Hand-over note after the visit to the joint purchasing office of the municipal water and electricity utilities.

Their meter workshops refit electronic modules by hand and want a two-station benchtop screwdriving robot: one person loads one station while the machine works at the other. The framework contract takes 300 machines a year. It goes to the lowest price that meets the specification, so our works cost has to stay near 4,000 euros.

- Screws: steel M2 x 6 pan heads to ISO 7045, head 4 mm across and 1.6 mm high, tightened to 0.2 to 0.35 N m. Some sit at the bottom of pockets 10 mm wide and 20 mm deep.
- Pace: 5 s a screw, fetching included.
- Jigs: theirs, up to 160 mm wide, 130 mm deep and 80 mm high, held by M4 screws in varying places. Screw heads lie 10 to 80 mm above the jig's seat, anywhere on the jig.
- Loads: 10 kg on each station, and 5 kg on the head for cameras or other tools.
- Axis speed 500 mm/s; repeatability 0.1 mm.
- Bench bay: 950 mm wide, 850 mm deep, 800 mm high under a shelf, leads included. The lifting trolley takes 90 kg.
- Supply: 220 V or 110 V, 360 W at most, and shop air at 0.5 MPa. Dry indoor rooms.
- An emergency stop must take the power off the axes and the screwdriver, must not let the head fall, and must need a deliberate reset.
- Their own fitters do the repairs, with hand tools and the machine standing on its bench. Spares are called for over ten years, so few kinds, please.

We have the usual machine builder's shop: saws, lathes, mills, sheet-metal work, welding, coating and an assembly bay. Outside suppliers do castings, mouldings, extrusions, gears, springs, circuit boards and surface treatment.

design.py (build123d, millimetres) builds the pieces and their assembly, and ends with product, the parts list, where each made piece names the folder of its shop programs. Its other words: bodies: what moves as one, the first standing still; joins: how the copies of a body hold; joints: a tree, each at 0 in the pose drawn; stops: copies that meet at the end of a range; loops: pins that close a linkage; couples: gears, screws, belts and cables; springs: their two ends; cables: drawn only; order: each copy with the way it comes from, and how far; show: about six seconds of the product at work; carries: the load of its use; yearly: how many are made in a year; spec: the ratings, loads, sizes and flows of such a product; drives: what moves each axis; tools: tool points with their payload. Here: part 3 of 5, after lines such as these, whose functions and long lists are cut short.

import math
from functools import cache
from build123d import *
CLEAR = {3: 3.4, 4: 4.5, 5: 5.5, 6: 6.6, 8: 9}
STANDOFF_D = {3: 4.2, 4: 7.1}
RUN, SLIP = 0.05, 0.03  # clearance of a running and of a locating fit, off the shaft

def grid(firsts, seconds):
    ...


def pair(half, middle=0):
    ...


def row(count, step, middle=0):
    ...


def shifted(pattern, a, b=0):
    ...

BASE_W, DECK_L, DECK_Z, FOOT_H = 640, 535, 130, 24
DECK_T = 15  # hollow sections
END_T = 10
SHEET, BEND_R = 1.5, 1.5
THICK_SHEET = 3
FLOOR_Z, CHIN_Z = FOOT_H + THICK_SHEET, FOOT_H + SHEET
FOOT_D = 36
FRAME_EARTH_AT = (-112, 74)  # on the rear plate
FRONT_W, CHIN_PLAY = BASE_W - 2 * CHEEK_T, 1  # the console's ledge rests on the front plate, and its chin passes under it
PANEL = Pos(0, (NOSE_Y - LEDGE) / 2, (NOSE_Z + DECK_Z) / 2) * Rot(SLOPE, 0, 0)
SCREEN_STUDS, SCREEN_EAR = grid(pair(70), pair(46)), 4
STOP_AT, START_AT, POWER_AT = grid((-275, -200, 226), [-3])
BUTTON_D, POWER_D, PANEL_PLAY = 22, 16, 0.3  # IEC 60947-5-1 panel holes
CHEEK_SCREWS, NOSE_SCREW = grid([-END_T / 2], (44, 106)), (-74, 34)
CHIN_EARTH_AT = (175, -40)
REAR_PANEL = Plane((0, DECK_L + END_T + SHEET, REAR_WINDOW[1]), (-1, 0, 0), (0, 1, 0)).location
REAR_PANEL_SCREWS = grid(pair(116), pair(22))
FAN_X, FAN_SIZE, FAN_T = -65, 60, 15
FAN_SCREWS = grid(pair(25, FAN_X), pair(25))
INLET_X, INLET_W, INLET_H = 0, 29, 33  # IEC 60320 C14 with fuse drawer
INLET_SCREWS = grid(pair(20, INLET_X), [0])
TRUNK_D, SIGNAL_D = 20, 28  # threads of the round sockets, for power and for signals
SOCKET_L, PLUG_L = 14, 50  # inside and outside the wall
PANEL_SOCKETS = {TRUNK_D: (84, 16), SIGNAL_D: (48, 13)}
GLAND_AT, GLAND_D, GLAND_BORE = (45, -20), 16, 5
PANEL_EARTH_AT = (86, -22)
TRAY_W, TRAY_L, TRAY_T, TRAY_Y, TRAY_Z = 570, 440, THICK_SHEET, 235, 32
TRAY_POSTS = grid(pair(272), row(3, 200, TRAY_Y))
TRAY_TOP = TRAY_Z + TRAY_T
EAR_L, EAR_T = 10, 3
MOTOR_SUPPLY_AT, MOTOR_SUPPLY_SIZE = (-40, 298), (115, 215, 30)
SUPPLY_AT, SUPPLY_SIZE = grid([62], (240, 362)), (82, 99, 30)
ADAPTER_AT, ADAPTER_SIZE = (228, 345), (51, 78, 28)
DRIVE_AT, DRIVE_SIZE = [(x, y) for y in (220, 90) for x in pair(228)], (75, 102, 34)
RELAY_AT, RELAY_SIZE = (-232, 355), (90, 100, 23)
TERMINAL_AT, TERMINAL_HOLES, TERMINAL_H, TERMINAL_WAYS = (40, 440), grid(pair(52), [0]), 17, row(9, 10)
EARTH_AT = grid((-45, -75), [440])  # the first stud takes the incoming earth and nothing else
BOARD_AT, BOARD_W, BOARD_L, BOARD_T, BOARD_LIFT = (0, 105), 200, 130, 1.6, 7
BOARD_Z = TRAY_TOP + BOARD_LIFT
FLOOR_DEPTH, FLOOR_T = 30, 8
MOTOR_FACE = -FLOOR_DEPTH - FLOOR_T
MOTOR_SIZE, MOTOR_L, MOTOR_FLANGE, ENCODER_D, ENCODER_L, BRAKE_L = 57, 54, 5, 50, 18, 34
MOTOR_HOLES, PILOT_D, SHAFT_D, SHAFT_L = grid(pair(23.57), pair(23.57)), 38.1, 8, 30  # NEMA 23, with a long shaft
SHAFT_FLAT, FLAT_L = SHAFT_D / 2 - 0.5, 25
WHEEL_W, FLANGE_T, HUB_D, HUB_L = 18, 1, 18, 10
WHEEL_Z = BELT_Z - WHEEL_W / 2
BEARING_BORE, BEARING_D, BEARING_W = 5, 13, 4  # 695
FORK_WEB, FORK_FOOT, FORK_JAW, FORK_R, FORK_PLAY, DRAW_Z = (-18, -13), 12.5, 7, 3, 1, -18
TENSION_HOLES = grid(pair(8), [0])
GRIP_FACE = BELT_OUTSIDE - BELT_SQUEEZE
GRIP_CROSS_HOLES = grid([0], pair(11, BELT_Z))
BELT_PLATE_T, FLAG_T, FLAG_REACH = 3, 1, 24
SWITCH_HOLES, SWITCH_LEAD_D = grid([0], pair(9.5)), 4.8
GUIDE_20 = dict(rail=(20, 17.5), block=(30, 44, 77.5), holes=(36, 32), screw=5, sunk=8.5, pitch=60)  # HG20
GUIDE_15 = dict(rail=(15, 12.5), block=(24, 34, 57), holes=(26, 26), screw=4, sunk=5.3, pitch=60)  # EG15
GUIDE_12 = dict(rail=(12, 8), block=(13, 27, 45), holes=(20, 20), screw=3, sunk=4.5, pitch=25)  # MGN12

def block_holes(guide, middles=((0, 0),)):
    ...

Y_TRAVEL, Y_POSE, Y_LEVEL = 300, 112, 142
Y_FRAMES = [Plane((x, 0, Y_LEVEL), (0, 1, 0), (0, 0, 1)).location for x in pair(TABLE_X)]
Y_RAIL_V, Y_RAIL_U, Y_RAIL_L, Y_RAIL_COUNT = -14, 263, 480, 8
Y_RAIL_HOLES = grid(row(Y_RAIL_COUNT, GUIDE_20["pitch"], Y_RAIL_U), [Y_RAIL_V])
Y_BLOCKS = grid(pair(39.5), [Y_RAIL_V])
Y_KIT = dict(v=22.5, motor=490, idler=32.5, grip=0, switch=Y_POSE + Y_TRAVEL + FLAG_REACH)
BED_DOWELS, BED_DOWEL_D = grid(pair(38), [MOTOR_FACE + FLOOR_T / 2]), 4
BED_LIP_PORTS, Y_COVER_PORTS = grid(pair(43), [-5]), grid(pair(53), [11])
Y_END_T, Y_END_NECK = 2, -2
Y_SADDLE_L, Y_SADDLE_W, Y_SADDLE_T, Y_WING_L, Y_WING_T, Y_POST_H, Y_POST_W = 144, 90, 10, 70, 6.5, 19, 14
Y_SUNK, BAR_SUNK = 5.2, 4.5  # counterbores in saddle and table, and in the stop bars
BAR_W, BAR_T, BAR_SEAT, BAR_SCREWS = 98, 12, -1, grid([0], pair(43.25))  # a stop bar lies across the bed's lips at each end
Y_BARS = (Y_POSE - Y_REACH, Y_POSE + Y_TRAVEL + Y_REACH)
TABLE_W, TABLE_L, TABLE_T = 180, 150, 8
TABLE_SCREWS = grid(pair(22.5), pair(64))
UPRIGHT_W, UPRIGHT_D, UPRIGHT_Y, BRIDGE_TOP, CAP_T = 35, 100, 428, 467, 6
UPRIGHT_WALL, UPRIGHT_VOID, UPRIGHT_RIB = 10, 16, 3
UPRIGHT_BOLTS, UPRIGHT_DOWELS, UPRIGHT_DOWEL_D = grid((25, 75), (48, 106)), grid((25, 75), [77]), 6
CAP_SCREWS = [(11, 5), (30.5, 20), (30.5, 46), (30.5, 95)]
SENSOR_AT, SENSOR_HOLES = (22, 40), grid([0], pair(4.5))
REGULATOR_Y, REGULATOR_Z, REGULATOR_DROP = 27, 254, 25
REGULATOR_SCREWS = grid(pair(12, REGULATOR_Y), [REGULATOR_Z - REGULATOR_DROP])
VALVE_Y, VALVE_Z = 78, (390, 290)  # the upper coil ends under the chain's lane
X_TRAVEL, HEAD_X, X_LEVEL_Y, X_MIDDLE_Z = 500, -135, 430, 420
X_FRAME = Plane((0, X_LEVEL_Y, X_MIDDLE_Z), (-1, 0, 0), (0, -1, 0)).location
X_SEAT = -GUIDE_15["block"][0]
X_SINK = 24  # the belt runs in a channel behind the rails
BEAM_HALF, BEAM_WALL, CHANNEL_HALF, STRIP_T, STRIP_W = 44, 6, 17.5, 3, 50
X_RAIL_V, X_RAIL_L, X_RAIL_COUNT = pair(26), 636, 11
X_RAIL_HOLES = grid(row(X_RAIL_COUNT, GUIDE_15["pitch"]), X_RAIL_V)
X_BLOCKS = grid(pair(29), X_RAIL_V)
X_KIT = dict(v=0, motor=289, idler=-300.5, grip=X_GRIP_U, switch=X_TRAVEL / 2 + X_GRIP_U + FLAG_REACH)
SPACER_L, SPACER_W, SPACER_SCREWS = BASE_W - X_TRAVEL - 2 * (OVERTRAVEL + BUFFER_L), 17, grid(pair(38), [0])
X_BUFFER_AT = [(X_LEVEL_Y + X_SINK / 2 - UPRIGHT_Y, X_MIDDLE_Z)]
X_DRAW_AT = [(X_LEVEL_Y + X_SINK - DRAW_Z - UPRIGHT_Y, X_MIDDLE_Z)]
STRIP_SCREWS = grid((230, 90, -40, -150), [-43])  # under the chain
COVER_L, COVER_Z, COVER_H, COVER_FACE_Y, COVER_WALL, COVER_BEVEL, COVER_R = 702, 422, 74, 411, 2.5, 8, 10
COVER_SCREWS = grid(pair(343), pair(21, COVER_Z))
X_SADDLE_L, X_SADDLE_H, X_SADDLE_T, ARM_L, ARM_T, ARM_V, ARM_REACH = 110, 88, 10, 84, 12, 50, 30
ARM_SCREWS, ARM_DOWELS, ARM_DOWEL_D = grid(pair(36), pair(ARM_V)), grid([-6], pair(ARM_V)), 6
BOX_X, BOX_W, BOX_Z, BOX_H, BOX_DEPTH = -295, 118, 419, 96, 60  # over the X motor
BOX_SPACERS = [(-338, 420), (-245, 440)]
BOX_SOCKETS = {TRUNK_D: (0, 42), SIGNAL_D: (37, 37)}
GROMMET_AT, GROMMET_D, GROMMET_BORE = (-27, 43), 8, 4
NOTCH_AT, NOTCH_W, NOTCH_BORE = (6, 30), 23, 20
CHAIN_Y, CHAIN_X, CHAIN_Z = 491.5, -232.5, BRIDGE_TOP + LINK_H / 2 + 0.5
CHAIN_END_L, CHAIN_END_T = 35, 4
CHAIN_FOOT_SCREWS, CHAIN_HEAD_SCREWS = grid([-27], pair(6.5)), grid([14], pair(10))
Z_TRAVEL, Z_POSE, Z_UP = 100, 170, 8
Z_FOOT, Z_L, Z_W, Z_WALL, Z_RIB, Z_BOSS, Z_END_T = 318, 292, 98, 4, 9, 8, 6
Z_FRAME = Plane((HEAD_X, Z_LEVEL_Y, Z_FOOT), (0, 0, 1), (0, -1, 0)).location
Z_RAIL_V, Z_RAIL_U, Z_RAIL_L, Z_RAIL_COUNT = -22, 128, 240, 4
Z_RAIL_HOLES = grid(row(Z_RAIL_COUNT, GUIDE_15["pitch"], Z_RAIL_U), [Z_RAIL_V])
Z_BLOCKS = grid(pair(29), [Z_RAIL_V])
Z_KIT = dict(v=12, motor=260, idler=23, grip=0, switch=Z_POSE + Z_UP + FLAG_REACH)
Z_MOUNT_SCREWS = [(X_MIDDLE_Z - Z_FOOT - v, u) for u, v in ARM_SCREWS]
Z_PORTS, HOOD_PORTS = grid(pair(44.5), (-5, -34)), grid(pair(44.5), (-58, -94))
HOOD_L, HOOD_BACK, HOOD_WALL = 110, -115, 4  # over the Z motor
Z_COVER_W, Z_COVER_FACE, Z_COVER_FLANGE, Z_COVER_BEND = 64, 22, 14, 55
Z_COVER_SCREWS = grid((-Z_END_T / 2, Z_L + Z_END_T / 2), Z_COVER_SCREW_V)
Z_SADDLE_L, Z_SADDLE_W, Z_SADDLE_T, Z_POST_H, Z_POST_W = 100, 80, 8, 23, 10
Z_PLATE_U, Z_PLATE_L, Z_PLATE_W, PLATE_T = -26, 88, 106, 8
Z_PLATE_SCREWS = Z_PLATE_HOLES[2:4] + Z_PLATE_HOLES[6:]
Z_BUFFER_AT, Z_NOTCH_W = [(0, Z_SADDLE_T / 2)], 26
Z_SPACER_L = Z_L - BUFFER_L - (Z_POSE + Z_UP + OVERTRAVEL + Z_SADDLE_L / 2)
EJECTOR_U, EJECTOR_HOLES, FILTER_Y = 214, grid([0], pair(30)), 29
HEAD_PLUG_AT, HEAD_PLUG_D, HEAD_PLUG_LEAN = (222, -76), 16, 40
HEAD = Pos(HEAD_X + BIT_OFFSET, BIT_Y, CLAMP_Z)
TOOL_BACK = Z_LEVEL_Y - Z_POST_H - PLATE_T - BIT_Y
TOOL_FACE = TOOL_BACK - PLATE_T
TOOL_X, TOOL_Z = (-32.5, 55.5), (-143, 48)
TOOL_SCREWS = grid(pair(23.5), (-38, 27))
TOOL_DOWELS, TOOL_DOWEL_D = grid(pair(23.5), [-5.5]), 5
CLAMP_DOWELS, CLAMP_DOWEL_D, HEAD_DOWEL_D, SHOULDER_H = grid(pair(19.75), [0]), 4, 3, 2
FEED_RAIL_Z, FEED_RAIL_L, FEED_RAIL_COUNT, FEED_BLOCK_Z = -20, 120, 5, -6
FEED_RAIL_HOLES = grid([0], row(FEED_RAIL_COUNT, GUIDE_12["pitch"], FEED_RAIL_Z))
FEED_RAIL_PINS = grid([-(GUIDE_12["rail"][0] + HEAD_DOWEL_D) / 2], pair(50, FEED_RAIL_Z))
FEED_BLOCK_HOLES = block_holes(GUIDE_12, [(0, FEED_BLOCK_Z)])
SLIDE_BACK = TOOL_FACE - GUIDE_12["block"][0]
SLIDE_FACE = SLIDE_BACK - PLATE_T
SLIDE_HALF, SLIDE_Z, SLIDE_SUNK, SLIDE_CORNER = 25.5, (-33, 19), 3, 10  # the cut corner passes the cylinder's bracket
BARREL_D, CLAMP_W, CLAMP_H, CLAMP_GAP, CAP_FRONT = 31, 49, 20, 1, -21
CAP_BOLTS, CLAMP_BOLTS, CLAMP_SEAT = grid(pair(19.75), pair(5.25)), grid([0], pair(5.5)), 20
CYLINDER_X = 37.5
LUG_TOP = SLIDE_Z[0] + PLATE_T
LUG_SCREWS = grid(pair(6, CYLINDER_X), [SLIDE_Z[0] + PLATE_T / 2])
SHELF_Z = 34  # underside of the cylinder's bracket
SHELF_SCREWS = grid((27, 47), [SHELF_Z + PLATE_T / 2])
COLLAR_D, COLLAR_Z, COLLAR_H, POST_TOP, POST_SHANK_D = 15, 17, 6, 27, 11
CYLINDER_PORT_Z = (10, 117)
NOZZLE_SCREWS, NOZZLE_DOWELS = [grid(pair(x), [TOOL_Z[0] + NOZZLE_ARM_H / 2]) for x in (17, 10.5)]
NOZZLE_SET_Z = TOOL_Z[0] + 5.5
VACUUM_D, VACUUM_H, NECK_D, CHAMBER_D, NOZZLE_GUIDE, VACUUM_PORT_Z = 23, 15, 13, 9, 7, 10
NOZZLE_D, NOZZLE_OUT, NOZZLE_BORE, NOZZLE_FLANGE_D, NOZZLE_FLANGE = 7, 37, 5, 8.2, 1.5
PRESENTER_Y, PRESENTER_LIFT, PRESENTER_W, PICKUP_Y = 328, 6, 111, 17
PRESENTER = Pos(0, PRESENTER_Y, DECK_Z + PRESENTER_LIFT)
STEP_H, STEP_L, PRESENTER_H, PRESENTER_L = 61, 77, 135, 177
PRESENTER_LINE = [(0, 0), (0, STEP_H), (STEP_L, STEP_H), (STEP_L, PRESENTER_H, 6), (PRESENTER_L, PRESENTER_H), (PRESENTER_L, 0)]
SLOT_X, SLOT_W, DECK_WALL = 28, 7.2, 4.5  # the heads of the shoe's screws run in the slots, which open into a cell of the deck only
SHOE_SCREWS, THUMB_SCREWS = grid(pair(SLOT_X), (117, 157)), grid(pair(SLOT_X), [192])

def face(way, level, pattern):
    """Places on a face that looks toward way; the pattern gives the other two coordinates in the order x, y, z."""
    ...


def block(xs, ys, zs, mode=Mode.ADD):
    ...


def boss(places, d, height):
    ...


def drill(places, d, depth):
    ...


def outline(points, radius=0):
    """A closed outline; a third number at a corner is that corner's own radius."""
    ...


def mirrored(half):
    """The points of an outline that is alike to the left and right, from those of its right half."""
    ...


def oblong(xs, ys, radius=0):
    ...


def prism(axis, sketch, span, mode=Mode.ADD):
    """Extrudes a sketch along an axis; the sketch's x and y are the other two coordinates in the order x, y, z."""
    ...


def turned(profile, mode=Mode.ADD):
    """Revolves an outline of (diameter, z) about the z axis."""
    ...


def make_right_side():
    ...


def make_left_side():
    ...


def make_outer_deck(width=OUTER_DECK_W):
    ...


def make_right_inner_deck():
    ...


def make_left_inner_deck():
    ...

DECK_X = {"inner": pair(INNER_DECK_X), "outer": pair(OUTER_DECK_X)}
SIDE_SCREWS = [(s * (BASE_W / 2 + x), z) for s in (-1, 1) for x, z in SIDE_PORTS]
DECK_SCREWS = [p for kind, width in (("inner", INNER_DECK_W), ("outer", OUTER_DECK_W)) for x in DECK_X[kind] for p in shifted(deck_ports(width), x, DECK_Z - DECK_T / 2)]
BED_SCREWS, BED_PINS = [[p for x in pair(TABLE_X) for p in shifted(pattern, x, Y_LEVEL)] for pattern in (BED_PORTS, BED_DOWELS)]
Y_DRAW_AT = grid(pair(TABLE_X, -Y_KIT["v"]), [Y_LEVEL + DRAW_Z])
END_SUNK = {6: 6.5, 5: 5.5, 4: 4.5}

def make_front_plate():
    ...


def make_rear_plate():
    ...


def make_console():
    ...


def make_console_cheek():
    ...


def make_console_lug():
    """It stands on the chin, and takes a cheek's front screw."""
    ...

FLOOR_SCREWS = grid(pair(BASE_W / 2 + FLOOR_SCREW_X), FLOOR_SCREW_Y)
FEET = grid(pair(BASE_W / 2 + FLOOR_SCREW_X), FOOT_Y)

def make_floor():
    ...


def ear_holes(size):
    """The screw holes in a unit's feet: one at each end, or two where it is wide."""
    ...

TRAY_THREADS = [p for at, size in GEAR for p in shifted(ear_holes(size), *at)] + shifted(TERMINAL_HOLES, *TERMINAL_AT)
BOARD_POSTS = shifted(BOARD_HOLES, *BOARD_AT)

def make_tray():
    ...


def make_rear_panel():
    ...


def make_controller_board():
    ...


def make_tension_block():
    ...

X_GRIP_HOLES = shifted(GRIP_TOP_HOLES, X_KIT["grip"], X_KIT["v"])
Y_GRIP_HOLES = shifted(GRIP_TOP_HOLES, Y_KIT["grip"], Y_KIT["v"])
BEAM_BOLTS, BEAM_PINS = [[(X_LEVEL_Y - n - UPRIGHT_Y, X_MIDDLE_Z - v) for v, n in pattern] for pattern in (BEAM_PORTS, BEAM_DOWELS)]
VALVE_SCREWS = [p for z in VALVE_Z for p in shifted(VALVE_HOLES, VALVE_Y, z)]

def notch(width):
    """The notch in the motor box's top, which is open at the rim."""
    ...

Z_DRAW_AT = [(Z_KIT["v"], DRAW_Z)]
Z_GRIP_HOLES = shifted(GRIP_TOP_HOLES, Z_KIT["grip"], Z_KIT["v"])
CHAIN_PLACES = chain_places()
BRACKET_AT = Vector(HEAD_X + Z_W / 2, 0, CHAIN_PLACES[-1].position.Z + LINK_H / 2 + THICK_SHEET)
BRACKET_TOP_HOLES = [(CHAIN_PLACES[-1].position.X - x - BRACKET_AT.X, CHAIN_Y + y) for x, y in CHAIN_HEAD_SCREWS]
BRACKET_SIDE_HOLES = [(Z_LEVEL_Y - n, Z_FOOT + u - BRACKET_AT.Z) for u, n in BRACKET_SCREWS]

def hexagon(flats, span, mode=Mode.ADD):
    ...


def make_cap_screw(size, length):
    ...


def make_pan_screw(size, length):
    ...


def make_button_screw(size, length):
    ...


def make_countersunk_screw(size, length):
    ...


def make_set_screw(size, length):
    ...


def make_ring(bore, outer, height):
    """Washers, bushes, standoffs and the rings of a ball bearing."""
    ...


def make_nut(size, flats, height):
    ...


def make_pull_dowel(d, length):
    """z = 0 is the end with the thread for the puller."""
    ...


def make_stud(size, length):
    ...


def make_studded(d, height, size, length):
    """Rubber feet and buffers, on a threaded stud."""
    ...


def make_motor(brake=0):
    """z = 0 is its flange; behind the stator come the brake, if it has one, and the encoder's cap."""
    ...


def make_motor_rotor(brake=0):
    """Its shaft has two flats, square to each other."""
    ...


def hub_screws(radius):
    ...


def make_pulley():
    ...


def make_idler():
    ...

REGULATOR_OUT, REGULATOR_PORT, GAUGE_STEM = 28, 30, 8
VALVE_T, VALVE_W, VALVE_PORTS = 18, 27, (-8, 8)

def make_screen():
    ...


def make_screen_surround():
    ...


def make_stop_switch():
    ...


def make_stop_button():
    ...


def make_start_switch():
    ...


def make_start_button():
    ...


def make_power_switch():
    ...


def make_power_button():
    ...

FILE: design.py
# ---- electrics
def feet(size):
    width, length, _ = size
    block(pair(width / 2), pair(length / 2 + EAR_L), (0, EAR_T))
    drill(face("+Z", EAR_T, ear_holes(size)), CLEAR[3], EAR_T)


def make_supply(size):
    """An enclosed supply with a vented lid; its terminals lie under a cover on the step at the rear."""
    width, length, height = size
    with BuildPart() as part:
        feet(size)
        block(pair(width / 2), pair(length / 2), (0, height))
        block(pair(width / 2), (length / 2 - 14, length / 2), (height - 10, height), Mode.SUBTRACT)
        for x in row(int(width // 12), 9):
            block(pair(2, x), (8 - length / 2, length / 2 - 22), (height - 1, height), Mode.SUBTRACT)
    return part.part


def make_stepper_drive():
    """A finned case with its plugs on top: signals along one side, power along the other."""
    width, length, height = DRIVE_SIZE
    with BuildPart() as part:
        feet(DRIVE_SIZE)
        block(pair(width / 2), pair(length / 2), (0, height - 8))
        block(pair(width / 2 - 12), pair(length / 2), (height - 8, height))
        for x in row(6, 8):
            block(pair(2, x), pair(length / 2), (height - 5, height), Mode.SUBTRACT)
    return part.part


def make_relay():
    """It lies flat, with a row of terminals at each end."""
    width, length, height = RELAY_SIZE
    with BuildPart() as part:
        feet(RELAY_SIZE)
        block(pair(width / 2), pair(length / 2), (0, height - 5))
        block(pair(width / 2), pair(length / 2 - 14), (0, height))
    return part.part


def make_terminal_block():
    """Closed all round; the leads are pushed into its top."""
    with BuildPart() as part:
        block(pair(57), pair(11), (0, EAR_T))
        block(pair(47), pair(11), (0, TERMINAL_H))
        drill(face("+Z", TERMINAL_H, grid(TERMINAL_WAYS, [0])), 5, 2)
        drill(face("+Z", EAR_T, TERMINAL_HOLES), CLEAR[3], EAR_T)
    return part.part


def make_round_socket(d):
    """z = 0 is its flange, outside the wall."""
    with BuildPart() as part:
        turned([(0, -SOCKET_L), (d, -SOCKET_L), (d, 0), (d + 5, 0), (d + 5, 2), (d, 2), (d, 10), (0, 10)])
    return part.part


def make_round_plug(d):
    """With its coupling ring and its cable clamp."""
    with BuildPart() as part:
        turned([(0, 10), (d, 10), (d, 3), (d + 5, 3), (d + 5, 16), (d, 17), (d, 34), (18, 38), (18, PLUG_L - 2), (15, PLUG_L), (0, PLUG_L)])
    return part.part


def make_head_plug():
    """A round panel socket with its angled plug."""
    with BuildPart() as part:
        turned([(0, -14), (HEAD_PLUG_D, -14), (HEAD_PLUG_D, 0), (19, 0), (19, 6), (16, 7), (16, 20), (14, 21), (0, 21)])
        boss(face("+X", 0, [(0, 13.5)]), 12, 13)
    return part.part


def make_inlet():
    with BuildPart() as part:
        prism("Z", oblong(pair(25), pair(18), 5), (0, 3))
        prism("Z", oblong(pair(INLET_W / 2 - 0.3), pair(INLET_H / 2 - 0.3), 2), (-45, 0))
        prism("Z", outline(mirrored([(7, 14), (12, 9), (12, -2)])), (-14, 3), Mode.SUBTRACT)
        for x, y in ((-7, 4), (0, 8), (7, 4)):
            block(pair(1, x), pair(2, y), (-14, -1))
        block(pair(11), (-14, -5), (3, 4.5))
        drill(face("+Z", 3, shifted(INLET_SCREWS, -INLET_X)), CLEAR[3], 3)
    return part.part


def make_fan():
    with BuildPart() as part:
        prism("Z", oblong(pair(FAN_SIZE / 2), pair(FAN_SIZE / 2), 4), (-FAN_T, 0))
        drill([Pos()], FAN_SIZE - 3, FAN_T)
        boss([Pos(0, 0, -FAN_T)], 24, FAN_T - 2)
        with Locations((0, 0, 1 - FAN_T)):
            Box(FAN_SIZE - 2, 3, 2)
            Box(3, FAN_SIZE - 2, 2)
        with Locations((0, 0, -7)), PolarLocations(19, 7):
            Box(17, 13, 1, rotation=(35, 0, 0))
        drill(face("+Z", 0, shifted(FAN_SCREWS, -FAN_X)), CLEAR[3], FAN_T)
    return part.part


def make_gland():
    with BuildPart() as part:
        hexagon(20, (0, 4))
        turned([(0, -9), (GLAND_D, -9), (GLAND_D, 6), (20, 6), (20, 18), (15, 23), (0, 23)])
        drill([Pos(0, 0, 23)], GLAND_BORE, 32)
    return part.part


def make_grommet():
    lip = GROMMET_D + 4
    with BuildPart() as part:
        turned([(GROMMET_BORE, 1.5), (lip - 1, 1.5), (lip, 0), (GROMMET_D, 0), (GROMMET_D, -SHEET), (lip, -SHEET), (lip - 1, -SHEET - 1.5), (GROMMET_BORE, -SHEET - 1.5)])
    return part.part


def make_edge_grommet():
    """A channel that lines the notch; y = 0 is the outside of the wall."""
    with BuildPart() as part:
        prism("Y", notch(NOTCH_W + 4), (-SHEET - 1, 1))
        prism("Y", notch(NOTCH_W + 6) - notch(NOTCH_W), (-SHEET, 0), Mode.SUBTRACT)
        prism("Y", notch(NOTCH_BORE), pair(2 * SHEET), Mode.SUBTRACT)
    return part.part


# ---- screw presenter
PRESENTER_SIDE_T, SHANK_GAP = 3.5, 2.2  # rail and disc for M2
DRUM_AT, DRUM_D, DRUM_L, DRUM_NECK = (105, 72), 92, 55, 20  # y of its front end, z of its axis


def make_presenter_case():
    inside = [(1.5, 10), (1.5, STEP_H - 1.5), (STEP_L + 1.5, STEP_H - 1.5), (STEP_L + 1.5, PRESENTER_H - 1.5, 4.5), (PRESENTER_L - 1.5, PRESENTER_H - 1.5), (PRESENTER_L - 1.5, 10)]
    with BuildPart() as part:
        prism("X", outline(PRESENTER_LINE) - outline(inside), pair(PRESENTER_W / 2))
        block((-9, 11), (STEP_L - 1, STEP_L + 3), (STEP_H, STEP_H + 12), Mode.SUBTRACT)
        block(pair(50), (STEP_L + 14, 136), (PRESENTER_H - 2, PRESENTER_H), Mode.SUBTRACT)
        drill([Pos(8, STEP_L + 8, PRESENTER_H)], 2.5, 2)
        boss(face("-Z", 0, grid(pair(44), (16, 160))), 14, PRESENTER_LIFT)
        drill(face("-Z", 0, SHOE_SCREWS), 4, 8)
        plate, axis = DRUM_AT[0] + DRUM_L, DRUM_AT[1]
        block(pair(30), (plate, plate + 3), (10, axis + 25))
        drill(face("-Y", plate, [(0, axis)]), DRUM_NECK, 3)
    return part.part


def make_presenter_side():
    proud = [(y - 1.5 * (y < PRESENTER_L), z + 1.5 * (z > 0) + 1.5 * (z > STEP_H), *r) for y, z, *r in PRESENTER_LINE]
    with BuildPart() as part:
        prism("X", outline(proud, 1.5), pair(PRESENTER_SIDE_T / 2))
    return part.part


@cache
def make_screw_head(d):
    """The pan head of one of the presenter's own screws."""
    height = 0.36 * d
    with BuildPart() as part:
        turned([(0, height), (0.6 * d, height), (0.88 * d, 0.76 * height), (d, 0.45 * height), (d, 0), (0, 0)])
        for long, wide in ((0.26 * d, 0.06 * d), (0.06 * d, 0.26 * d)):
            block(pair(long), pair(wide), (0.4 * height, height), Mode.SUBTRACT)
    return part.part


def make_presenter_lid():
    with BuildPart() as part:
        block(pair(PRESENTER_W / 2), (STEP_L + 10, 140), (PRESENTER_H, PRESENTER_H + 1.5))
        drill([Pos(35, 110, PRESENTER_H + 1.5)], 11, 1.5)
    return part.part


def make_presenter_switch():
    with BuildPart() as part:
        block((27, 46), (155, 168), (PRESENTER_H, PRESENTER_H + 1.5))
        prism("Y", outline([(30, PRESENTER_H + 1), (43, PRESENTER_H + 1), (43, PRESENTER_H + 2), (30, PRESENTER_H + 5)]), (157, 166))
    return part.part


def make_presenter_keypad():
    with BuildPart() as part:
        prism("Y", oblong((7, 50), (87, 119), 3) - oblong((14, 45), (102, 117)), (STEP_L - 1, STEP_L))
        boss(face("-Y", STEP_L - 1, grid((15, 26, 42), [94])), 6, 1)
        boss(face("-Y", STEP_L - 1, [(34, 94)]), 3.5, 0.5)
    return part.part


def make_presenter_display():
    with BuildPart() as part:
        block((14, 45), (STEP_L - 0.8, STEP_L), (102, 117))
    return part.part


def make_presenter_escapement():
    """The plate round the indexing disc, whose notch offers one screw; its tongue is screwed to the front."""
    with BuildPart() as part:
        prism("Z", outline(mirrored([(35, 38, 2), (35, 12, 2), (19, 12), (19, -1.5)])), (STEP_H, STEP_H + 1.5))
        block(pair(14), (-1.5, 0), (STEP_H - 29, STEP_H))
        turned_at = face("+Z", STEP_H + 1.5, [(0, PICKUP_Y + 9)])
        drill(turned_at, 24, 0.5)
        drill(face("+Z", STEP_H + 1.5, [(0, PICKUP_Y)]), SHANK_GAP, 1.5)
    return part.part


def make_presenter_eye():
    with BuildPart() as part:
        prism("Z", oblong(pair(4.5), (1, 12), 1), (STEP_H, STEP_H + 5))
    return part.part


def make_presenter_rail():
    """Two strips between which the screws hang, and the hold-down plate over them."""
    with BuildPart() as part:
        block(pair(4), (40, 150), (STEP_H, STEP_H + 4))
        block(pair(SHANK_GAP / 2), (40, 150), (STEP_H + 1, STEP_H + 4), Mode.SUBTRACT)
        block((-5, 16), (38, STEP_L - 2), (STEP_H + 7, STEP_H + 8.5))
        block((3, 16), (50, STEP_L - 2), (STEP_H, STEP_H + 7))
        block((10, 18), (55, STEP_L), (STEP_H + 7, STEP_H + 17))
        block((18, 31), (STEP_L - 1.5, STEP_L), (STEP_H + 9, STEP_H + 19))
        boss(face("+X", 16, [(62, STEP_H + 4)]), 6, 10)
    return part.part


def make_presenter_drum():
    """The vaned drum that lifts screws onto the rail, with its gear motor behind the case's bearing plate"""
    front, z = DRUM_AT
    rear = front + DRUM_L
    with BuildPart() as part:
        boss(face("+Y", front, [(0, z)]), DRUM_D, DRUM_L)
        drill(face("-Y", front, [(0, z)]), DRUM_D - 4, DRUM_L - 3)
        with Locations(face("+Y", front + DRUM_L / 2, [(0, z)])[0]), PolarLocations(DRUM_D / 2 - 7, 8):
            Box(12, 1.5, DRUM_L - 3)
        boss(face("+Y", rear, [(0, z)]), DRUM_NECK, 3)
        boss(face("+Y", rear + 3, [(0, z)]), 36, PRESENTER_L - 1.5 - rear - 3)
    return part.part


# ================================================================ where every copy stands
def within(frames, places):
    return [frame * place for frame in frames for place in places]


def spots(pattern, z=0):
    return [Pos(a, b, z) for a, b in pattern]


AXES = ["Y1", "Y2", "X", "Z"]
KITS = [Y_KIT, Y_KIT, X_KIT, Z_KIT]
KIT_FRAMES = [frame * Pos(0, kit["v"]) for frame, kit in zip([*Y_FRAMES, X_FRAME * Pos(0, 0, -X_SINK), Z_FRAME], KITS)]
MOTORS = [frame * Pos(kit["motor"], 0) for frame, kit in zip(KIT_FRAMES, KITS)]
IDLERS = [frame * Pos(kit["idler"], 0) for frame, kit in zip(KIT_FRAMES, KITS)]
SWITCHES = [frame * Pos(kit["switch"], 0, -FLOOR_DEPTH) for frame, kit in zip(KIT_FRAMES, KITS)]
GRIPS = [frame * Pos(pose + kit["grip"], 0) for frame, kit, pose in zip(KIT_FRAMES, KITS, (Y_POSE, Y_POSE, -HEAD_X, Z_POSE))]
Y_SADDLES = within(Y_FRAMES, [Pos(Y_POSE, 0)])
X_SADDLE, Z_SADDLE = X_FRAME * Pos(-HEAD_X, 0), Z_FRAME * Pos(Z_POSE, 0)
Z_PLATE = Z_SADDLE * Pos(Z_PLATE_U, 0, Z_POST_H)
LEFT, RIGHT = Pos(-BASE_W / 2, UPRIGHT_Y, 0), Pos(BASE_W / 2, UPRIGHT_Y, 0)
MOTOR_BOX = Plane((BOX_X, UPRIGHT_Y + UPRIGHT_D, BOX_Z), (-1, 0, 0), (0, 1, 0)).location
FEED_GUIDE = HEAD * Plane((0, 0, 0), (0, 0, 1), (0, -1, 0)).location
CYLINDER = HEAD * Pos(CYLINDER_X, 0, SHELF_Z + PLATE_T)
VACUUM = HEAD * Pos(0, 0, TOOL_Z[0] - VACUUM_H)
ELBOW = VACUUM * Plane((-VACUUM_D / 2, 0, VACUUM_PORT_Z), (0, -1, 0), (-1, 0, 0)).location
REGULATOR = RIGHT * Pos(UPRIGHT_W, REGULATOR_Y, REGULATOR_Z)
REGULATOR_PORTS = [REGULATOR * Plane((REGULATOR_OUT, 17 * s, 0), (-s, 0, 0), (0, s, 0)).location for s in (-1, 1)]
VALVES = [RIGHT * Pos(UPRIGHT_W, VALVE_Y, z) for z in VALVE_Z]
VALVE_INLETS = [valve * Plane((VALVE_T / 2, -VALVE_W / 2, 0), (s, 0, 0), (0, -1, 0)).location for valve, s in zip(VALVES, (-1, 1))]
EJECTOR = Z_FRAME * Pos(EJECTOR_U, 0, HOOD_BACK) * Rot(180, 0, 0)
HEAD_PLUG = Z_FRAME * Plane((HEAD_PLUG_AT[0], -Z_W / 2, HEAD_PLUG_AT[1]), (1, 0, 0), (0, -1, 0)).location * Rot(0, 0, -HEAD_PLUG_LEAN)
FERRITE = Plane((HEAD_X + 31, 304, 705), z_dir=(-0.12, 1, 0.1)).location
TIE_WAY = Vector(-0.45, -1, -0.45).normalized()
CABLE_TIE = Plane(FERRITE.position + TIE_WAY * 8, (0, -0.45, 1), TIE_WAY).location
RING_SENSOR = LEFT * Pos(-SENSOR_AT[0], SENSOR_AT[1], BRIDGE_TOP)
GLAND = REAR_PANEL * Pos(*GLAND_AT)
ROUND_SOCKETS = {d: [REAR_PANEL * Pos(*PANEL_SOCKETS[d]), *within([MOTOR_BOX], face("-Y", -BOX_H / 2, [BOX_SOCKETS[d]]))] for d in (TRUNK_D, SIGNAL_D)}
EARTHS = spots(EARTH_AT, TRAY_TOP) + within([REAR_PANEL], face("-Z", -SHEET, [PANEL_EARTH_AT])) + spots([CHIN_EARTH_AT], CHIN_Z)
FRAME_EARTH = face("-Y", DECK_L, [FRAME_EARTH_AT])
STOP_BARS = within(Y_FRAMES, [Pos(Y_BARS[0], 0, BAR_SEAT), Pos(Y_BARS[1], 0, BAR_SEAT) * Rot(0, 0, 180)])

BEARING_Z = (WHEEL_Z, WHEEL_Z + WHEEL_W - BEARING_W)
BELT_MOTORS = within(MOTORS, [Pos(0, 0, MOTOR_FACE)])
PRESENTER_SCREWS = (face("-Y", -1.5, grid(pair(9), (STEP_H - 23, STEP_H - 11))) + face("+Z", STEP_H + 1.5, grid(pair(22), [28])) + face("-Y", STEP_L - 1.5, [(26, STEP_H + 14)])
                    + face("+X", 26, [(62, STEP_H + 4)])
                    + [place for way, s in (("-X", -1), ("+X", 1)) for place in face(way, s * (PRESENTER_W / 2 + PRESENTER_SIDE_T), [(10, 14), (10, 48), (88, 120), (167, 120), (167, 14)])])


def both_ends(pattern, sunk):
    return face("-Y", sunk - END_T, pattern) + face("+Y", DECK_L + END_T - sunk, pattern)


def both_uprights(way, level, pattern):
    """Places on the right upright, after their mirror images on the left one."""
    if way == "+Z":
        return within([LEFT], face(way, level, [(-x, y) for x, y in pattern])) + within([RIGHT], face(way, level, pattern))
    return within([LEFT], face("-X" if way == "+X" else "+X", -level, pattern)) + within([RIGHT], face(way, level, pattern))


def rail_seat(guide, seat):
    return seat + guide["rail"][1] - guide["sunk"]


PLACES = {
    # base
    "Front plate": [Pos()],
    "Rear plate": [Pos(0, DECK_L, 0)],
    "Left side": [Pos(-BASE_W / 2, 0, 0)],
    "Right side": [Pos(BASE_W / 2, 0, 0)],
    "Outer deck": spots(grid(DECK_X["outer"], [0]), DECK_Z - DECK_T / 2),
    "Left inner deck": spots([(DECK_X["inner"][0], 0)], DECK_Z - DECK_T / 2),
    "Right inner deck": spots([(DECK_X["inner"][1], 0)], DECK_Z - DECK_T / 2),
    "Side screw": both_ends(SIDE_SCREWS, END_SUNK[6]),
    "Bed screw": both_ends(BED_SCREWS, END_SUNK[5]),
    "Bed dowel": both_ends(BED_PINS, 0),
    "Deck screw": both_ends(DECK_SCREWS, END_SUNK[4]),
    "Floor": [Pos(0, 0, FOOT_H)],
    "Floor screw": face("-Z", FOOT_H, FLOOR_SCREWS),
    "Foot": face("-Z", FOOT_H, FEET),
    # console
    "Console": [Pos()],
    "Console lug": [Pos(-FRONT_W / 2, 0, 0), Pos(FRONT_W / 2 - THICK_SHEET, 0, 0)],
    "Console cheek": [Pos(-BASE_W / 2, 0, 0), Pos(FRONT_W / 2, 0, 0)],
    "Console screw": face("-X", -BASE_W / 2, [*CHEEK_SCREWS, NOSE_SCREW]) + face("+X", BASE_W / 2, [*CHEEK_SCREWS, NOSE_SCREW]),
    "Touchscreen": [PANEL],
    "Screen surround": [PANEL],
    "Screen stud": within([PANEL], face("-Z", 0, SCREEN_STUDS)),
    "Screen nut": within([PANEL], face("-Z", -SHEET - SCREEN_EAR, SCREEN_STUDS)),
    "Stop switch": [PANEL * Pos(*STOP_AT)],
    "Stop button": [PANEL * Pos(*STOP_AT)],
    "Start switch": [PANEL * Pos(*START_AT)],
    "Start button": [PANEL * Pos(*START_AT)],
    "Power switch": [PANEL * Pos(*POWER_AT)],
    "Power button": [PANEL * Pos(*POWER_AT)],
    "Button nut": within([PANEL], face("-Z", -SHEET, [STOP_AT, START_AT])),
    "Power nut": within([PANEL], face("-Z", -SHEET, [POWER_AT])),
    # electrics
    "Tray standoff": spots(TRAY_POSTS, FOOT_H),
    "Tray": [Pos(0, 0, TRAY_Z)],
    "Tray screw": spots(TRAY_POSTS, TRAY_TOP),
    "Motor supply": spots([MOTOR_SUPPLY_AT], TRAY_TOP),
    "Logic supply": spots(SUPPLY_AT[:1], TRAY_TOP),
    "Driver supply": spots(SUPPLY_AT[1:], TRAY_TOP),
    "Presenter supply": spots([ADAPTER_AT], TRAY_TOP),
    "Stepper drive": spots(DRIVE_AT, TRAY_TOP),
    "Stop relay": spots([RELAY_AT], TRAY_TOP),
    "Terminal block": spots([TERMINAL_AT], TRAY_TOP),
    "Gear screw": spots(TRAY_THREADS, TRAY_TOP + EAR_T),
    "Earth stud": [place * Pos(0, 0, -sheet) for place, sheet in zip(EARTHS, (TRAY_T, TRAY_T, SHEET, SHEET))],
    "Toothed washer": EARTHS + FRAME_EARTH,
    "Earth nut": within(EARTHS, [Pos(0, 0, 0.5)]),
    "Earth screw": within(FRAME_EARTH, [Pos(0, 0, 0.5)]),
    "Board standoff": spots(BOARD_POSTS, TRAY_Z),
    "Controller board": spots([BOARD_AT], BOARD_Z),
    "Board screw": spots(BOARD_POSTS, BOARD_Z + BOARD_T),
    "Rear panel": [REAR_PANEL],
    "Rear panel screw": within([REAR_PANEL], spots(REAR_PANEL_SCREWS)),
    "Mains inlet": [REAR_PANEL * Pos(INLET_X, 0)],
    "Inlet screw": within([REAR_PANEL], spots(INLET_SCREWS, 3)),
    "Fan": [REAR_PANEL * Pos(FAN_X, 0, -SHEET)],
    "Fan screw": within([REAR_PANEL], spots(FAN_SCREWS)),
    "Panel nut": within([REAR_PANEL], face("-Z", -SHEET, INLET_SCREWS) + face("-Z", -SHEET - FAN_T, FAN_SCREWS)),
    "Cable gland": [GLAND],
    "Gland nut": within([GLAND], face("-Z", -SHEET, [(0, 0)])),
    # on the rear panel, and under the motor box
    **{f"{name} {part}": ROUND_SOCKETS[d] for name, d in (("Trunk", TRUNK_D), ("Signal", SIGNAL_D)) for part in ("socket", "plug")},
    **{f"{name} nut": within(ROUND_SOCKETS[d], face("-Z", -SHEET, [(0, 0)])) for name, d in (("Trunk", TRUNK_D), ("Signal", SIGNAL_D))},
    # drive kits, in the order of AXES
    "Motor": BELT_MOTORS[:3],
    "Motor rotor": BELT_MOTORS[:3],
    "Z motor": BELT_MOTORS[3:],
    "Z motor rotor": BELT_MOTORS[3:],
    "Motor screw": within(MOTORS, face("-Z", MOTOR_FACE - MOTOR_FLANGE, MOTOR_HOLES)),
    "Pulley": within(MOTORS, [Pos(0, 0, WHEEL_Z)]),
    "Pulley set screw": within(within(MOTORS, [Pos(0, 0, WHEEL_Z)]), hub_screws(SHAFT_FLAT + 5)),
    "Tension block": within(IDLERS, [Pos(0, 0, -FLOOR_DEPTH)]),
    "Tension washer": within(IDLERS, face("-Z", MOTOR_FACE, TENSION_HOLES)),
    "Tension screw": within(IDLERS, face("-Z", MOTOR_FACE - 0.8, TENSION_HOLES)),
    "Idler": within(IDLERS, [Pos(0, 0, WHEEL_Z)]),
    "Bearing outer ring": within(IDLERS, [Pos(0, 0, z) for z in BEARING_Z]),
    "Bearing inner ring": within(IDLERS, [Pos(0, 0, z) for z in BEARING_Z]),
    "Idler spacer": within(IDLERS, [Pos(0, 0, WHEEL_Z + BEARING_W)]),
    "Idler collar": within(IDLERS, [Pos(0, 0, WHEEL_Z - FORK_PLAY)]),
    "Idler pin": within(IDLERS, [Pos(0, 0, WHEEL_Z + WHEEL_W)]),
    "Home switch": SWITCHES,
    "Switch screw": within(SWITCHES, spots(SWITCH_HOLES, 3)),
    "Belt grip": GRIPS,
    "Belt plate": within(GRIPS, [Pos(0, GRIP_FACE)]),
    "Flag": GRIPS,
    "Belt screw": within(GRIPS, face("-Y", -FLAG_T / 2, GRIP_CROSS_HOLES)),
    # Y units
    "Y bed": Y_FRAMES,
    "Y rail": within(Y_FRAMES, [Pos(Y_RAIL_U, Y_RAIL_V, -FLOOR_DEPTH)]),
    "Y rail screw": within(Y_FRAMES, spots(Y_RAIL_HOLES, rail_seat(GUIDE_20, -FLOOR_DEPTH))),
    "Y block": within(Y_SADDLES, spots(Y_BLOCKS)),
    "Y block screw": within(Y_SADDLES, spots(block_holes(GUIDE_20, Y_BLOCKS), Y_SADDLE_T - Y_SUNK)),
    "Y belt": KIT_FRAMES[:2],
    "Y draw screw": face("-Y", -END_T, Y_DRAW_AT),
    "Stop bar": STOP_BARS,
    "Stop bar screw": within(STOP_BARS, spots(BAR_SCREWS, BAR_T - BAR_SUNK)),
    "Y buffer": within(STOP_BARS, face("+X", BAR_T / 2, [(0, BAR_T / 2)])),
    "Y saddle": Y_SADDLES,
    "Y grip screw": within(Y_SADDLES, spots(Y_GRIP_HOLES, Y_SADDLE_T - Y_SUNK)),
    "Y cover": Y_FRAMES,
    "Y end plate": within(Y_FRAMES, [Pos(-Y_END_T, 0), Pos(DECK_L, 0)]),
    "Y end screw": within(Y_FRAMES, face("-X", -Y_END_T, BED_LIP_PORTS + Y_COVER_PORTS) + face("+X", DECK_L + Y_END_T, BED_LIP_PORTS + Y_COVER_PORTS)),
    "Fixture plate": within(Y_SADDLES, [Pos(0, 0, Y_POST_H)]),
    "Fixture screw": within(Y_SADDLES, spots(TABLE_SCREWS, Y_POST_H + TABLE_T - Y_SUNK)),
    # bridge
    "Left upright": [LEFT],
    "Right upright": [RIGHT],
    "Upright dowel": both_uprights("+X", -10, UPRIGHT_DOWELS),
    "Upright bolt": both_uprights("+X", UPRIGHT_WALL, UPRIGHT_BOLTS),
    "Beam bolt": both_uprights("+X", UPRIGHT_WALL, BEAM_BOLTS),
    "Beam dowel": both_uprights("+X", -9, BEAM_PINS),
    "X draw screw": within([RIGHT], face("+X", UPRIGHT_WALL, X_DRAW_AT)),
    "X buffer": both_uprights("-X", 0, X_BUFFER_AT),
    "Left cap": [LEFT * Pos(0, 0, BRIDGE_TOP - CAP_T)],
    "Right cap": [RIGHT * Pos(0, 0, BRIDGE_TOP - CAP_T)],
    "Cap screw": both_uprights("+Z", BRIDGE_TOP, CAP_SCREWS),
    "Beam": [X_FRAME],
    "X rail": within([X_FRAME], spots(grid([0], X_RAIL_V), X_SEAT)),
    "X rail screw": within([X_FRAME], spots(X_RAIL_HOLES, rail_seat(GUIDE_15, X_SEAT))),
    "X block": within([X_SADDLE], spots(X_BLOCKS)),
    "X block screw": within([X_SADDLE], spots(block_holes(GUIDE_15, X_BLOCKS), X_SADDLE_T - 5)),
    "X belt": KIT_FRAMES[2:3],
    "X saddle": [X_SADDLE],
    "Grip spacer": [X_SADDLE],
    "Spacer screw": within([X_SADDLE], spots(SPACER_SCREWS, X_SADDLE_T - 5)),
    "X grip screw": within([X_SADDLE], spots(X_GRIP_HOLES, X_SADDLE_T - 5)),
    "Arm dowel": within([X_SADDLE], spots(ARM_DOWELS, ARM_REACH - 9)),
    "Top strip": [X_FRAME * Pos(0, -BEAM_HALF)],
    "Strip screw": within([X_FRAME], face("-Y", -BEAM_HALF - STRIP_T, STRIP_SCREWS)),
    "Beam cover": [Pos(0, COVER_FACE_Y, COVER_Z)],
    "Cover block": [Pos(x, COVER_FACE_Y + COVER_WALL, COVER_Z) for x, _ in COVER_SCREWS[::2]],
    "Beam cover screw": face("-Y", COVER_FACE_Y, COVER_SCREWS),
    "Motor box": [MOTOR_BOX],
    "Box spacer": face("+Y", UPRIGHT_Y + UPRIGHT_D, BOX_SPACERS),
    "Box screw": face("+Y", UPRIGHT_Y + UPRIGHT_D + BOX_DEPTH + SHEET, BOX_SPACERS),
    "Edge grommet": [MOTOR_BOX * Pos(0, BOX_H / 2, 0)],
    "Grommet": within([MOTOR_BOX], face("-Y", -BOX_H / 2, [GROMMET_AT])),
    "Ring sensor": [RING_SENSOR],
    "Sensor screw": within([RING_SENSOR], spots(SENSOR_HOLES, 14.5)),
    "Chain run": [Pos(CHAIN_X, CHAIN_Y, CHAIN_Z)],
    "Chain link": CHAIN_PLACES[:-1],
    "Chain end": CHAIN_PLACES[-1:],
    "Chain foot screw": spots(shifted(CHAIN_FOOT_SCREWS, CHAIN_X, CHAIN_Y), BRIDGE_TOP + 3),
    # pneumatics on the right upright
    "Regulator bracket": [REGULATOR],
    "Regulator screw": within([RIGHT], face("+X", UPRIGHT_W + 2, REGULATOR_SCREWS)),
    "Regulator": [REGULATOR],
    "Regulator ring": [REGULATOR * Pos(REGULATOR_OUT, 0, 19)],
    "Regulator knob": [REGULATOR * Pos(REGULATOR_OUT, 0, 27)],
    "Gauge stem": within([REGULATOR], face("+X", REGULATOR_OUT + 17, [(0, 0)])),
    "Gauge": within([REGULATOR], face("+X", REGULATOR_OUT + 20, [(0, 0)])),
    "Gauge dial": within([REGULATOR], face("+X", REGULATOR_OUT + 49, [(0, 0)])),
    "Regulator port": REGULATOR_PORTS,
    "Regulator collet": within(REGULATOR_PORTS, face("+Y", 12, [(0, REGULATOR_PORT - 17)])),
    "Feed valve": VALVES[:1],
    "Feed coil": VALVES[:1],
    "Air tee": VALVE_INLETS[:1],
    "Suction valve": VALVES[1:],
    "Suction coil": VALVES[1:],
    "Air elbow": VALVE_INLETS[1:],
    "Valve screw": within([RIGHT], face("+X", UPRIGHT_W + VALVE_T, VALVE_SCREWS)),
    # Z unit
    "Z body": [Z_FRAME],
    "Z mount screw": within([Z_FRAME], spots(Z_MOUNT_SCREWS, -FLOOR_DEPTH)),
    "Z rail": [Z_FRAME * Pos(Z_RAIL_U, Z_RAIL_V, X_SEAT)],
    "Z rail screw": within([Z_FRAME], spots(Z_RAIL_HOLES, rail_seat(GUIDE_15, X_SEAT))),
    "Z block": within([Z_SADDLE], spots(Z_BLOCKS)),
    "Z block screw": within([Z_SADDLE], spots(block_holes(GUIDE_15, Z_BLOCKS), Z_SADDLE_T - 4.5)),
    "Z belt": KIT_FRAMES[3:],
    "Z saddle": [Z_SADDLE],
    "Z grip screw": within([Z_SADDLE], spots(Z_GRIP_HOLES, Z_SADDLE_T - 4.5)),
    "Z top plate": [Z_FRAME * Pos(Z_L, 0)],
    "Z bottom plate": [Z_FRAME * Pos(-Z_END_T, 0)],
    "Z draw screw": within([Z_FRAME], face("-X", -Z_END_T, Z_DRAW_AT)),
    "Buffer spacer": within([Z_FRAME], face("-X", Z_L, Z_BUFFER_AT)),
    "Z buffer": within([Z_FRAME], face("+X", 0, Z_BUFFER_AT) + face("-X", Z_L - Z_SPACER_L, Z_BUFFER_AT)),
    "Z end screw": within([Z_FRAME], face("-X", -Z_END_T, Z_PORTS) + face("+X", Z_L + Z_END_T, Z_PORTS + HOOD_PORTS)),
    "Z motor cover": [Z_FRAME],
    "Head plug": [HEAD_PLUG],
    "Head plug nut": within([HEAD_PLUG], face("-Z", -Z_WALL, [(0, 0)])),
    "Z cover": [Z_FRAME],
    "Z cover screw": within([Z_FRAME], spots(Z_COVER_SCREWS, Z_COVER_FACE)),
    "Chain bracket": [Pos(BRACKET_AT)],
    "Bracket screw": within([Pos(BRACKET_AT)], face("+X", THICK_SHEET, BRACKET_SIDE_HOLES)),
    "Chain head screw": within([Pos(BRACKET_AT)], spots(BRACKET_TOP_HOLES)),
    "Chain nut": within([Pos(BRACKET_AT)], face("-Z", -THICK_SHEET - CHAIN_END_T, BRACKET_TOP_HOLES)),
    "Vacuum generator": [EJECTOR],
    "Vacuum filter": [EJECTOR],
    "Generator screw": within([EJECTOR], spots(EJECTOR_HOLES, 15)),
    "Z plate": [Z_PLATE],
    "Z plate screw": within([Z_PLATE], spots(Z_PLATE_SCREWS, PLATE_T - 4.5)),
    # head
    "Tool plate": [HEAD],
    "Tool plate screw": within([HEAD], face("-Y", TOOL_FACE + 5.2, TOOL_SCREWS)),
    "Tool plate dowel": within([HEAD], face("-Y", TOOL_BACK + PLATE_T, TOOL_DOWELS)),
    "Head dowel": within([HEAD], face("-Y", TOOL_BACK, FEED_RAIL_PINS) + face("-Y", TOOL_BACK - 2, NOZZLE_DOWELS)),
    "Feed rail": [FEED_GUIDE * Pos(FEED_RAIL_Z, 0, -TOOL_FACE)],
    "Feed rail screw": within([HEAD], face("-Y", -rail_seat(GUIDE_12, -TOOL_FACE), FEED_RAIL_HOLES)),
    "Feed block": [FEED_GUIDE * Pos(FEED_BLOCK_Z, 0, -SLIDE_BACK)],
    "Slide plate": [HEAD],
    "Slide screw": within([HEAD], face("-Y", SLIDE_FACE + SLIDE_SUNK, FEED_BLOCK_HOLES)),
    "Clamp dowel": within([HEAD], face("+Y", SLIDE_FACE - 6, CLAMP_DOWELS)),
    "Driver clamp": [HEAD],
    "Clamp screw": within([HEAD], face("-Y", CLAMP_SEAT, CLAMP_BOLTS)),
    "Clamp cap": [HEAD],
    "Pinch screw": within([HEAD], face("-Y", CAP_FRONT + 4.5, CAP_BOLTS)),
    "Thrust lug": [HEAD * Pos(CYLINDER_X, 0, SLIDE_Z[0])],
    "Lug bush": [HEAD * Pos(CYLINDER_X, 0, SLIDE_Z[0])],
    "Lug screw": within([HEAD], face("+Y", SLIDE_BACK, LUG_SCREWS)),
    "Cylinder bracket": [HEAD * Pos(0, 0, SHELF_Z)],
    "Cylinder bracket screw": within([HEAD], face("+Y", TOOL_BACK - 4.5, SHELF_SCREWS)),
    "Cylinder nut": [CYLINDER * Pos(0, 0, -PLATE_T)],
    "Cylinder": [CYLINDER],
    "Cylinder rod": [CYLINDER],
    "Speed controller": [CYLINDER * Pos(0, -9, z) * Rot(90, 0, 0) for z in CYLINDER_PORT_Z],
    "Rod nut": [HEAD * Pos(CYLINDER_X, 0, POST_TOP)],
    "Thrust post": [HEAD * Pos(CYLINDER_X, 0, 0)],
    "Thrust spring": [HEAD * Pos(CYLINDER_X, 0, LUG_TOP)],
    "Post washer": within([HEAD], face("-Z", SLIDE_Z[0], [(CYLINDER_X, 0)])),
    "Post screw": within([HEAD], face("-Z", SLIDE_Z[0] - 1, [(CYLINDER_X, 0)])),
    **{name: [HEAD] for name in ("Driver case", "Driver lever", "Driver motor", "Driver barrel", "Torque ring", "Driver spindle", "Driver plug", "Driver bail", "Bit")},
    "Ferrite": [FERRITE],
    "Cable tie": [CABLE_TIE],
    "Nozzle bracket": [HEAD * Pos(0, 0, TOOL_Z[0])],
    "Nozzle bracket screw": within([HEAD], face("-Y", TOOL_FACE - PLATE_T, NOZZLE_SCREWS)),
    "Nozzle set screw": within([HEAD], face("-Y", -(NECK_D - SLIP) / 2 - 5, [(0, NOZZLE_SET_Z)])),
    "Vacuum body": [VACUUM],
    "Nozzle": [VACUUM],
    "Nozzle spring": [VACUUM * Pos(0, 0, NOZZLE_GUIDE + NOZZLE_FLANGE)],
    "Bit bush": [VACUUM],
    "Elbow nipple": [ELBOW],
    "Vacuum elbow": [ELBOW],
    "Elbow collet": within([ELBOW], face("+Y", 9, [(0, 12)])),
    # presenter
    **{f"Presenter {name}": [PRESENTER] for name in ("case", "lid", "switch", "keypad", "display", "escapement", "rail", "drum")},
    "Presenter side": within([PRESENTER], spots(grid(pair((PRESENTER_W + PRESENTER_SIDE_T) / 2), [0]))),
    "Presenter eye": within([PRESENTER], spots(grid(pair(25), [0]))),
    "Presenter screw": within([PRESENTER], PRESENTER_SCREWS),
    "Presenter front screw": within([PRESENTER], face("-Y", 0, grid(row(3, 25.5), [13]))),
    "Presenter shoe": [PRESENTER],
    "Shoe screw": within([PRESENTER], face("-Z", -PRESENTER_LIFT, SHOE_SCREWS)),
    "Thumb washer": within([PRESENTER], spots(THUMB_SCREWS)),
    "Thumb screw": within([PRESENTER], spots(THUMB_SCREWS, 0.8)),
    "Slot nut": within([PRESENTER], spots(THUMB_SCREWS, -PRESENTER_LIFT - DECK_WALL)),
}

# Screws: standard, size, length
SCREWS = {
    "Side screw": ("ISO4762", 6, 16), "Bed screw": ("ISO4762", 5, 16), "Deck screw": ("ISO4762", 4, 16), "Floor screw": ("ISO7045", 4, 10),
    "Console screw": ("ISO7045", 4, 10), "Tray screw": ("ISO7045", 4, 10), "Stop bar screw": ("ISO4762", 4, 14), "Spacer screw": ("ISO4762", 4, 12),
    "Gear screw": ("ISO7045", 3, 6), "Board screw": ("ISO7045", 3, 6), "Rear panel screw": ("ISO7045", 4, 10), "Inlet screw": ("ISO7045", 3, 8),
    "Fan screw": ("ISO7045", 3, 20), "Motor screw": ("ISO4762", 4, 12), "Pulley set screw": ("ISO4026", 4, 5), "Tension screw": ("ISO4762", 4, 14),
    "Switch screw": ("ISO4762", 3, 10), "Belt screw": ("ISO4762", 3, 14), "Y rail screw": ("ISO4762", 5, 16), "Y block screw": ("ISO4762", 5, 10),
    "Y grip screw": ("ISO4762", 4, 12), "Y end screw": ("ISO7045", 3, 8), "Fixture screw": ("ISO4762", 5, 12), "Upright bolt": ("ISO4762", 8, 20),
    "Beam bolt": ("ISO4762", 5, 20), "Cap screw": ("ISO10642", 3, 12), "X rail screw": ("ISO4762", 4, 16), "X block screw": ("ISO4762", 4, 10),
    "X grip screw": ("ISO4762", 4, 35), "Strip screw": ("ISO10642", 3, 10), "Beam cover screw": ("ISO7045", 3, 25), "Box screw": ("ISO7045", 4, 10),
    "Sensor screw": ("ISO4762", 3, 20), "Chain foot screw": ("ISO7045", 3, 8), "Regulator screw": ("ISO4762", 4, 10),
    "Valve screw": ("ISO4762", 3, 25), "Z mount screw": ("ISO4762", 5, 20), "Z rail screw": ("ISO4762", 4, 16), "Z block screw": ("ISO4762", 4, 8),
    "Z grip screw": ("ISO4762", 4, 10), "Z end screw": ("ISO10642", 3, 12), "Z cover screw": ("ISO7045", 3, 8), "Bracket screw": ("ISO7045", 3, 10),
    "Chain head screw": ("ISO7045", 3, 10), "Generator screw": ("ISO4762", 3, 20), "Z plate screw": ("ISO4762", 4, 12), "Tool plate screw": ("ISO4762", 5, 10),
    "Feed rail screw": ("ISO4762", 3, 10), "Slide screw": ("ISO7380", 3, 8), "Clamp screw": ("ISO4762", 4, 14), "Pinch screw": ("ISO4762", 4, 25),
    "Lug screw": ("ISO4762", 4, 16), "Cylinder bracket screw": ("ISO4762", 4, 12), "Post screw": ("ISO4762", 4, 8), "Nozzle bracket screw": ("ISO4762", 4, 16),
    "Nozzle set screw": ("ISO4026", 4, 5), "Shoe screw": ("ISO4762", 4, 12), "Earth screw": ("ISO7045", 4, 8),
    "Y draw screw": ("ISO4762", 4, 30), "X draw screw": ("ISO4762", 4, 16), "Z draw screw": ("ISO4762", 4, 16),
}
# These clamp less than their own diameter of metal, and stretch too little to stay tight. Their sizes are bought with a polyamide patch on the thread,
# wherever they are used; it bears being undone for service, and leaves the other flanks bare for the earth
SHORT_GRIPS = ("Side screw", "Bed screw", "Floor screw", "Console screw", "Tray screw", "Rear panel screw", "Y block screw", "Y end screw", "Fixture screw", "Box screw", "Regulator screw",
               "Z block screw", "Z grip screw", "Z cover screw", "Z plate screw", "Tool plate screw", "Cylinder bracket screw", "Post screw")
PATCHES = {SCREWS[name]: " with thread lock patch DIN 267-28" for name in SHORT_GRIPS}


def put(name, piece=None):
    """All copies of a piece; a screw is looked up by its name."""
    if piece is None:
        standard, size, length = SCREWS[name]
        piece = {"ISO4762": make_cap_screw, "ISO7045": make_pan_screw, "ISO7380": make_button_screw, "ISO10642": make_countersunk_screw, "ISO4026": make_set_screw}[standard](size, length)
    return [place * piece for place in PLACES[name]]


if __name__ == "__main__":
    assembly = Compound(children=[
        *put("Front plate", make_front_plate()),  # Front plate
        *put("Rear plate", make_rear_plate()),  # Rear plate
        *put("Left side", make_left_side()),  # Left side
        *put("Right side", make_right_side()),  # Right side
        *put("Outer deck", make_outer_deck()),  # Outer deck
        *put("Left inner deck", make_left_inner_deck()),  # Left inner deck
        *put("Right inner deck", make_right_inner_deck()),  # Right inner deck
        *put("Side screw"),  # Side screw
        *put("Bed screw"),  # Bed screw
        *put("Bed dowel", make_pull_dowel(BED_DOWEL_D, 20)),  # Bed dowel
        *put("Deck screw"),  # Deck screw
        *put("Floor", make_floor()),  # Floor
        *put("Floor screw"),  # Floor screw
        *put("Foot", make_studded(FOOT_D, FOOT_H, 8, 14)),  # Foot
        *put("Console", make_console()),  # Console
        *put("Console lug", make_console_lug()),  # Console lug
        *put("Console cheek", make_console_cheek()),  # Console cheek
        *put("Console screw"),  # Console screw
        *put("Touchscreen", make_screen()),  # Touchscreen
        *put("Screen surround", make_screen_surround()),  # Screen surround
        *put("Screen stud", make_stud(3, 10)),  # Screen stud
        *put("Screen nut", make_nut(3, 5.5, 2.4)),  # Screen nut
        *put("Stop switch", make_stop_switch()),  # Stop switch
        *put("Stop button", make_stop_button()),  # Stop button
        *put("Start switch", make_start_switch()),  # Start switch
        *put("Start button", make_start_button()),  # Start button
        *put("Power switch", make_power_switch()),  # Power switch
        *put("Power button", make_power_button()),  # Power button
        *put("Button nut", make_nut(BUTTON_D, 26, 4)),  # Button nut
        *put("Power nut", make_nut(POWER_D, 19, 4)),  # Power nut
        *put("Tray standoff", make_ring(4, STANDOFF_D[4], TRAY_Z - FOOT_H)),  # Tray standoff
        *put("Tray", make_tray()),  # Tray
        *put("Tray screw"),  # Tray screw
        *put("Motor supply", make_supply(MOTOR_SUPPLY_SIZE)),  # Motor supply
        *put("Logic supply", make_supply(SUPPLY_SIZE)),  # Logic supply
        *put("Driver supply", make_supply(SUPPLY_SIZE)),  # Driver supply
        *put("Presenter supply", make_supply(ADAPTER_SIZE)),  # Presenter supply
        *put("Stepper drive", make_stepper_drive()),  # Stepper drive
        *put("Stop relay", make_relay()),  # Stop relay
        *put("Terminal block", make_terminal_block()),  # Terminal block
        *put("Gear screw"),  # Gear screw
        *put("Earth stud", make_stud(4, 12)),  # Earth stud
        *put("Toothed washer", make_ring(4.3, 8, 0.5)),  # Toothed washer
        *put("Earth nut", make_nut(4, 7, 3.2)),  # Earth nut
        *put("Earth screw"),  # Earth screw
        *put("Board standoff", make_ring(3, STANDOFF_D[3], BOARD_Z - TRAY_Z)),  # Board standoff
        *put("Controller board", make_controller_board()),  # Controller board
        *put("Board screw"),  # Board screw
        *put("Rear panel", make_rear_panel()),  # Rear panel
        *put("Rear panel screw"),  # Rear panel screw

        *put("Mains inlet", make_inlet()),  # Mains inlet
        *put("Inlet screw"),  # Inlet screw
        *put("Fan", make_fan()),  # Fan
        *put("Fan screw"),  # Fan screw
        *put("Panel nut", make_nut(3, 5.5, 2.4)),  # Panel nut
        *put("Cable gland", make_gland()),  # Cable gland
        *put("Gland nut", make_nut(GLAND_D, 20, 5)),  # Gland nut
        *put("Trunk socket", make_round_socket(TRUNK_D)),  # Trunk socket
        *put("Trunk plug", make_round_plug(TRUNK_D)),  # Trunk plug
        *put("Signal socket", make_round_socket(SIGNAL_D)),  # Signal socket
        *put("Signal plug", make_round_plug(SIGNAL_D)),  # Signal plug
        *put("Trunk nut", make_nut(TRUNK_D, 24, 3)),  # Trunk nut
        *put("Signal nut", make_nut(SIGNAL_D, 32, 3)),  # Signal nut
        *put("Motor", make_motor()),  # Motor
        *put("Motor rotor", make_motor_rotor()),  # Motor rotor
        *put("Z motor", make_motor(BRAKE_L)),  # Z motor
        *put("Z motor rotor", make_motor_rotor(BRAKE_L)),  # Z motor rotor
        *put("Motor screw"),  # Motor screw
        *put("Pulley", make_pulley()),  # Pulley
        *put("Pulley set screw"),  # Pulley set screw
        *put("Tension block", make_tension_block()),  # Tension block
        *put("Tension washer", make_ring(4.3, 9, 0.8)),  # Tension washer
        *put("Tension screw"),  # Tension screw
        *put("Idler", make_idler()),  # Idler
        *put("Bearing outer ring", make_ring(8.1, BEARING_D, BEARING_W)),  # Bearing outer ring
        *put("Bearing inner ring", make_ring(BEARING_BORE, 7.6, BEARING_W)),  # Bearing inner ring
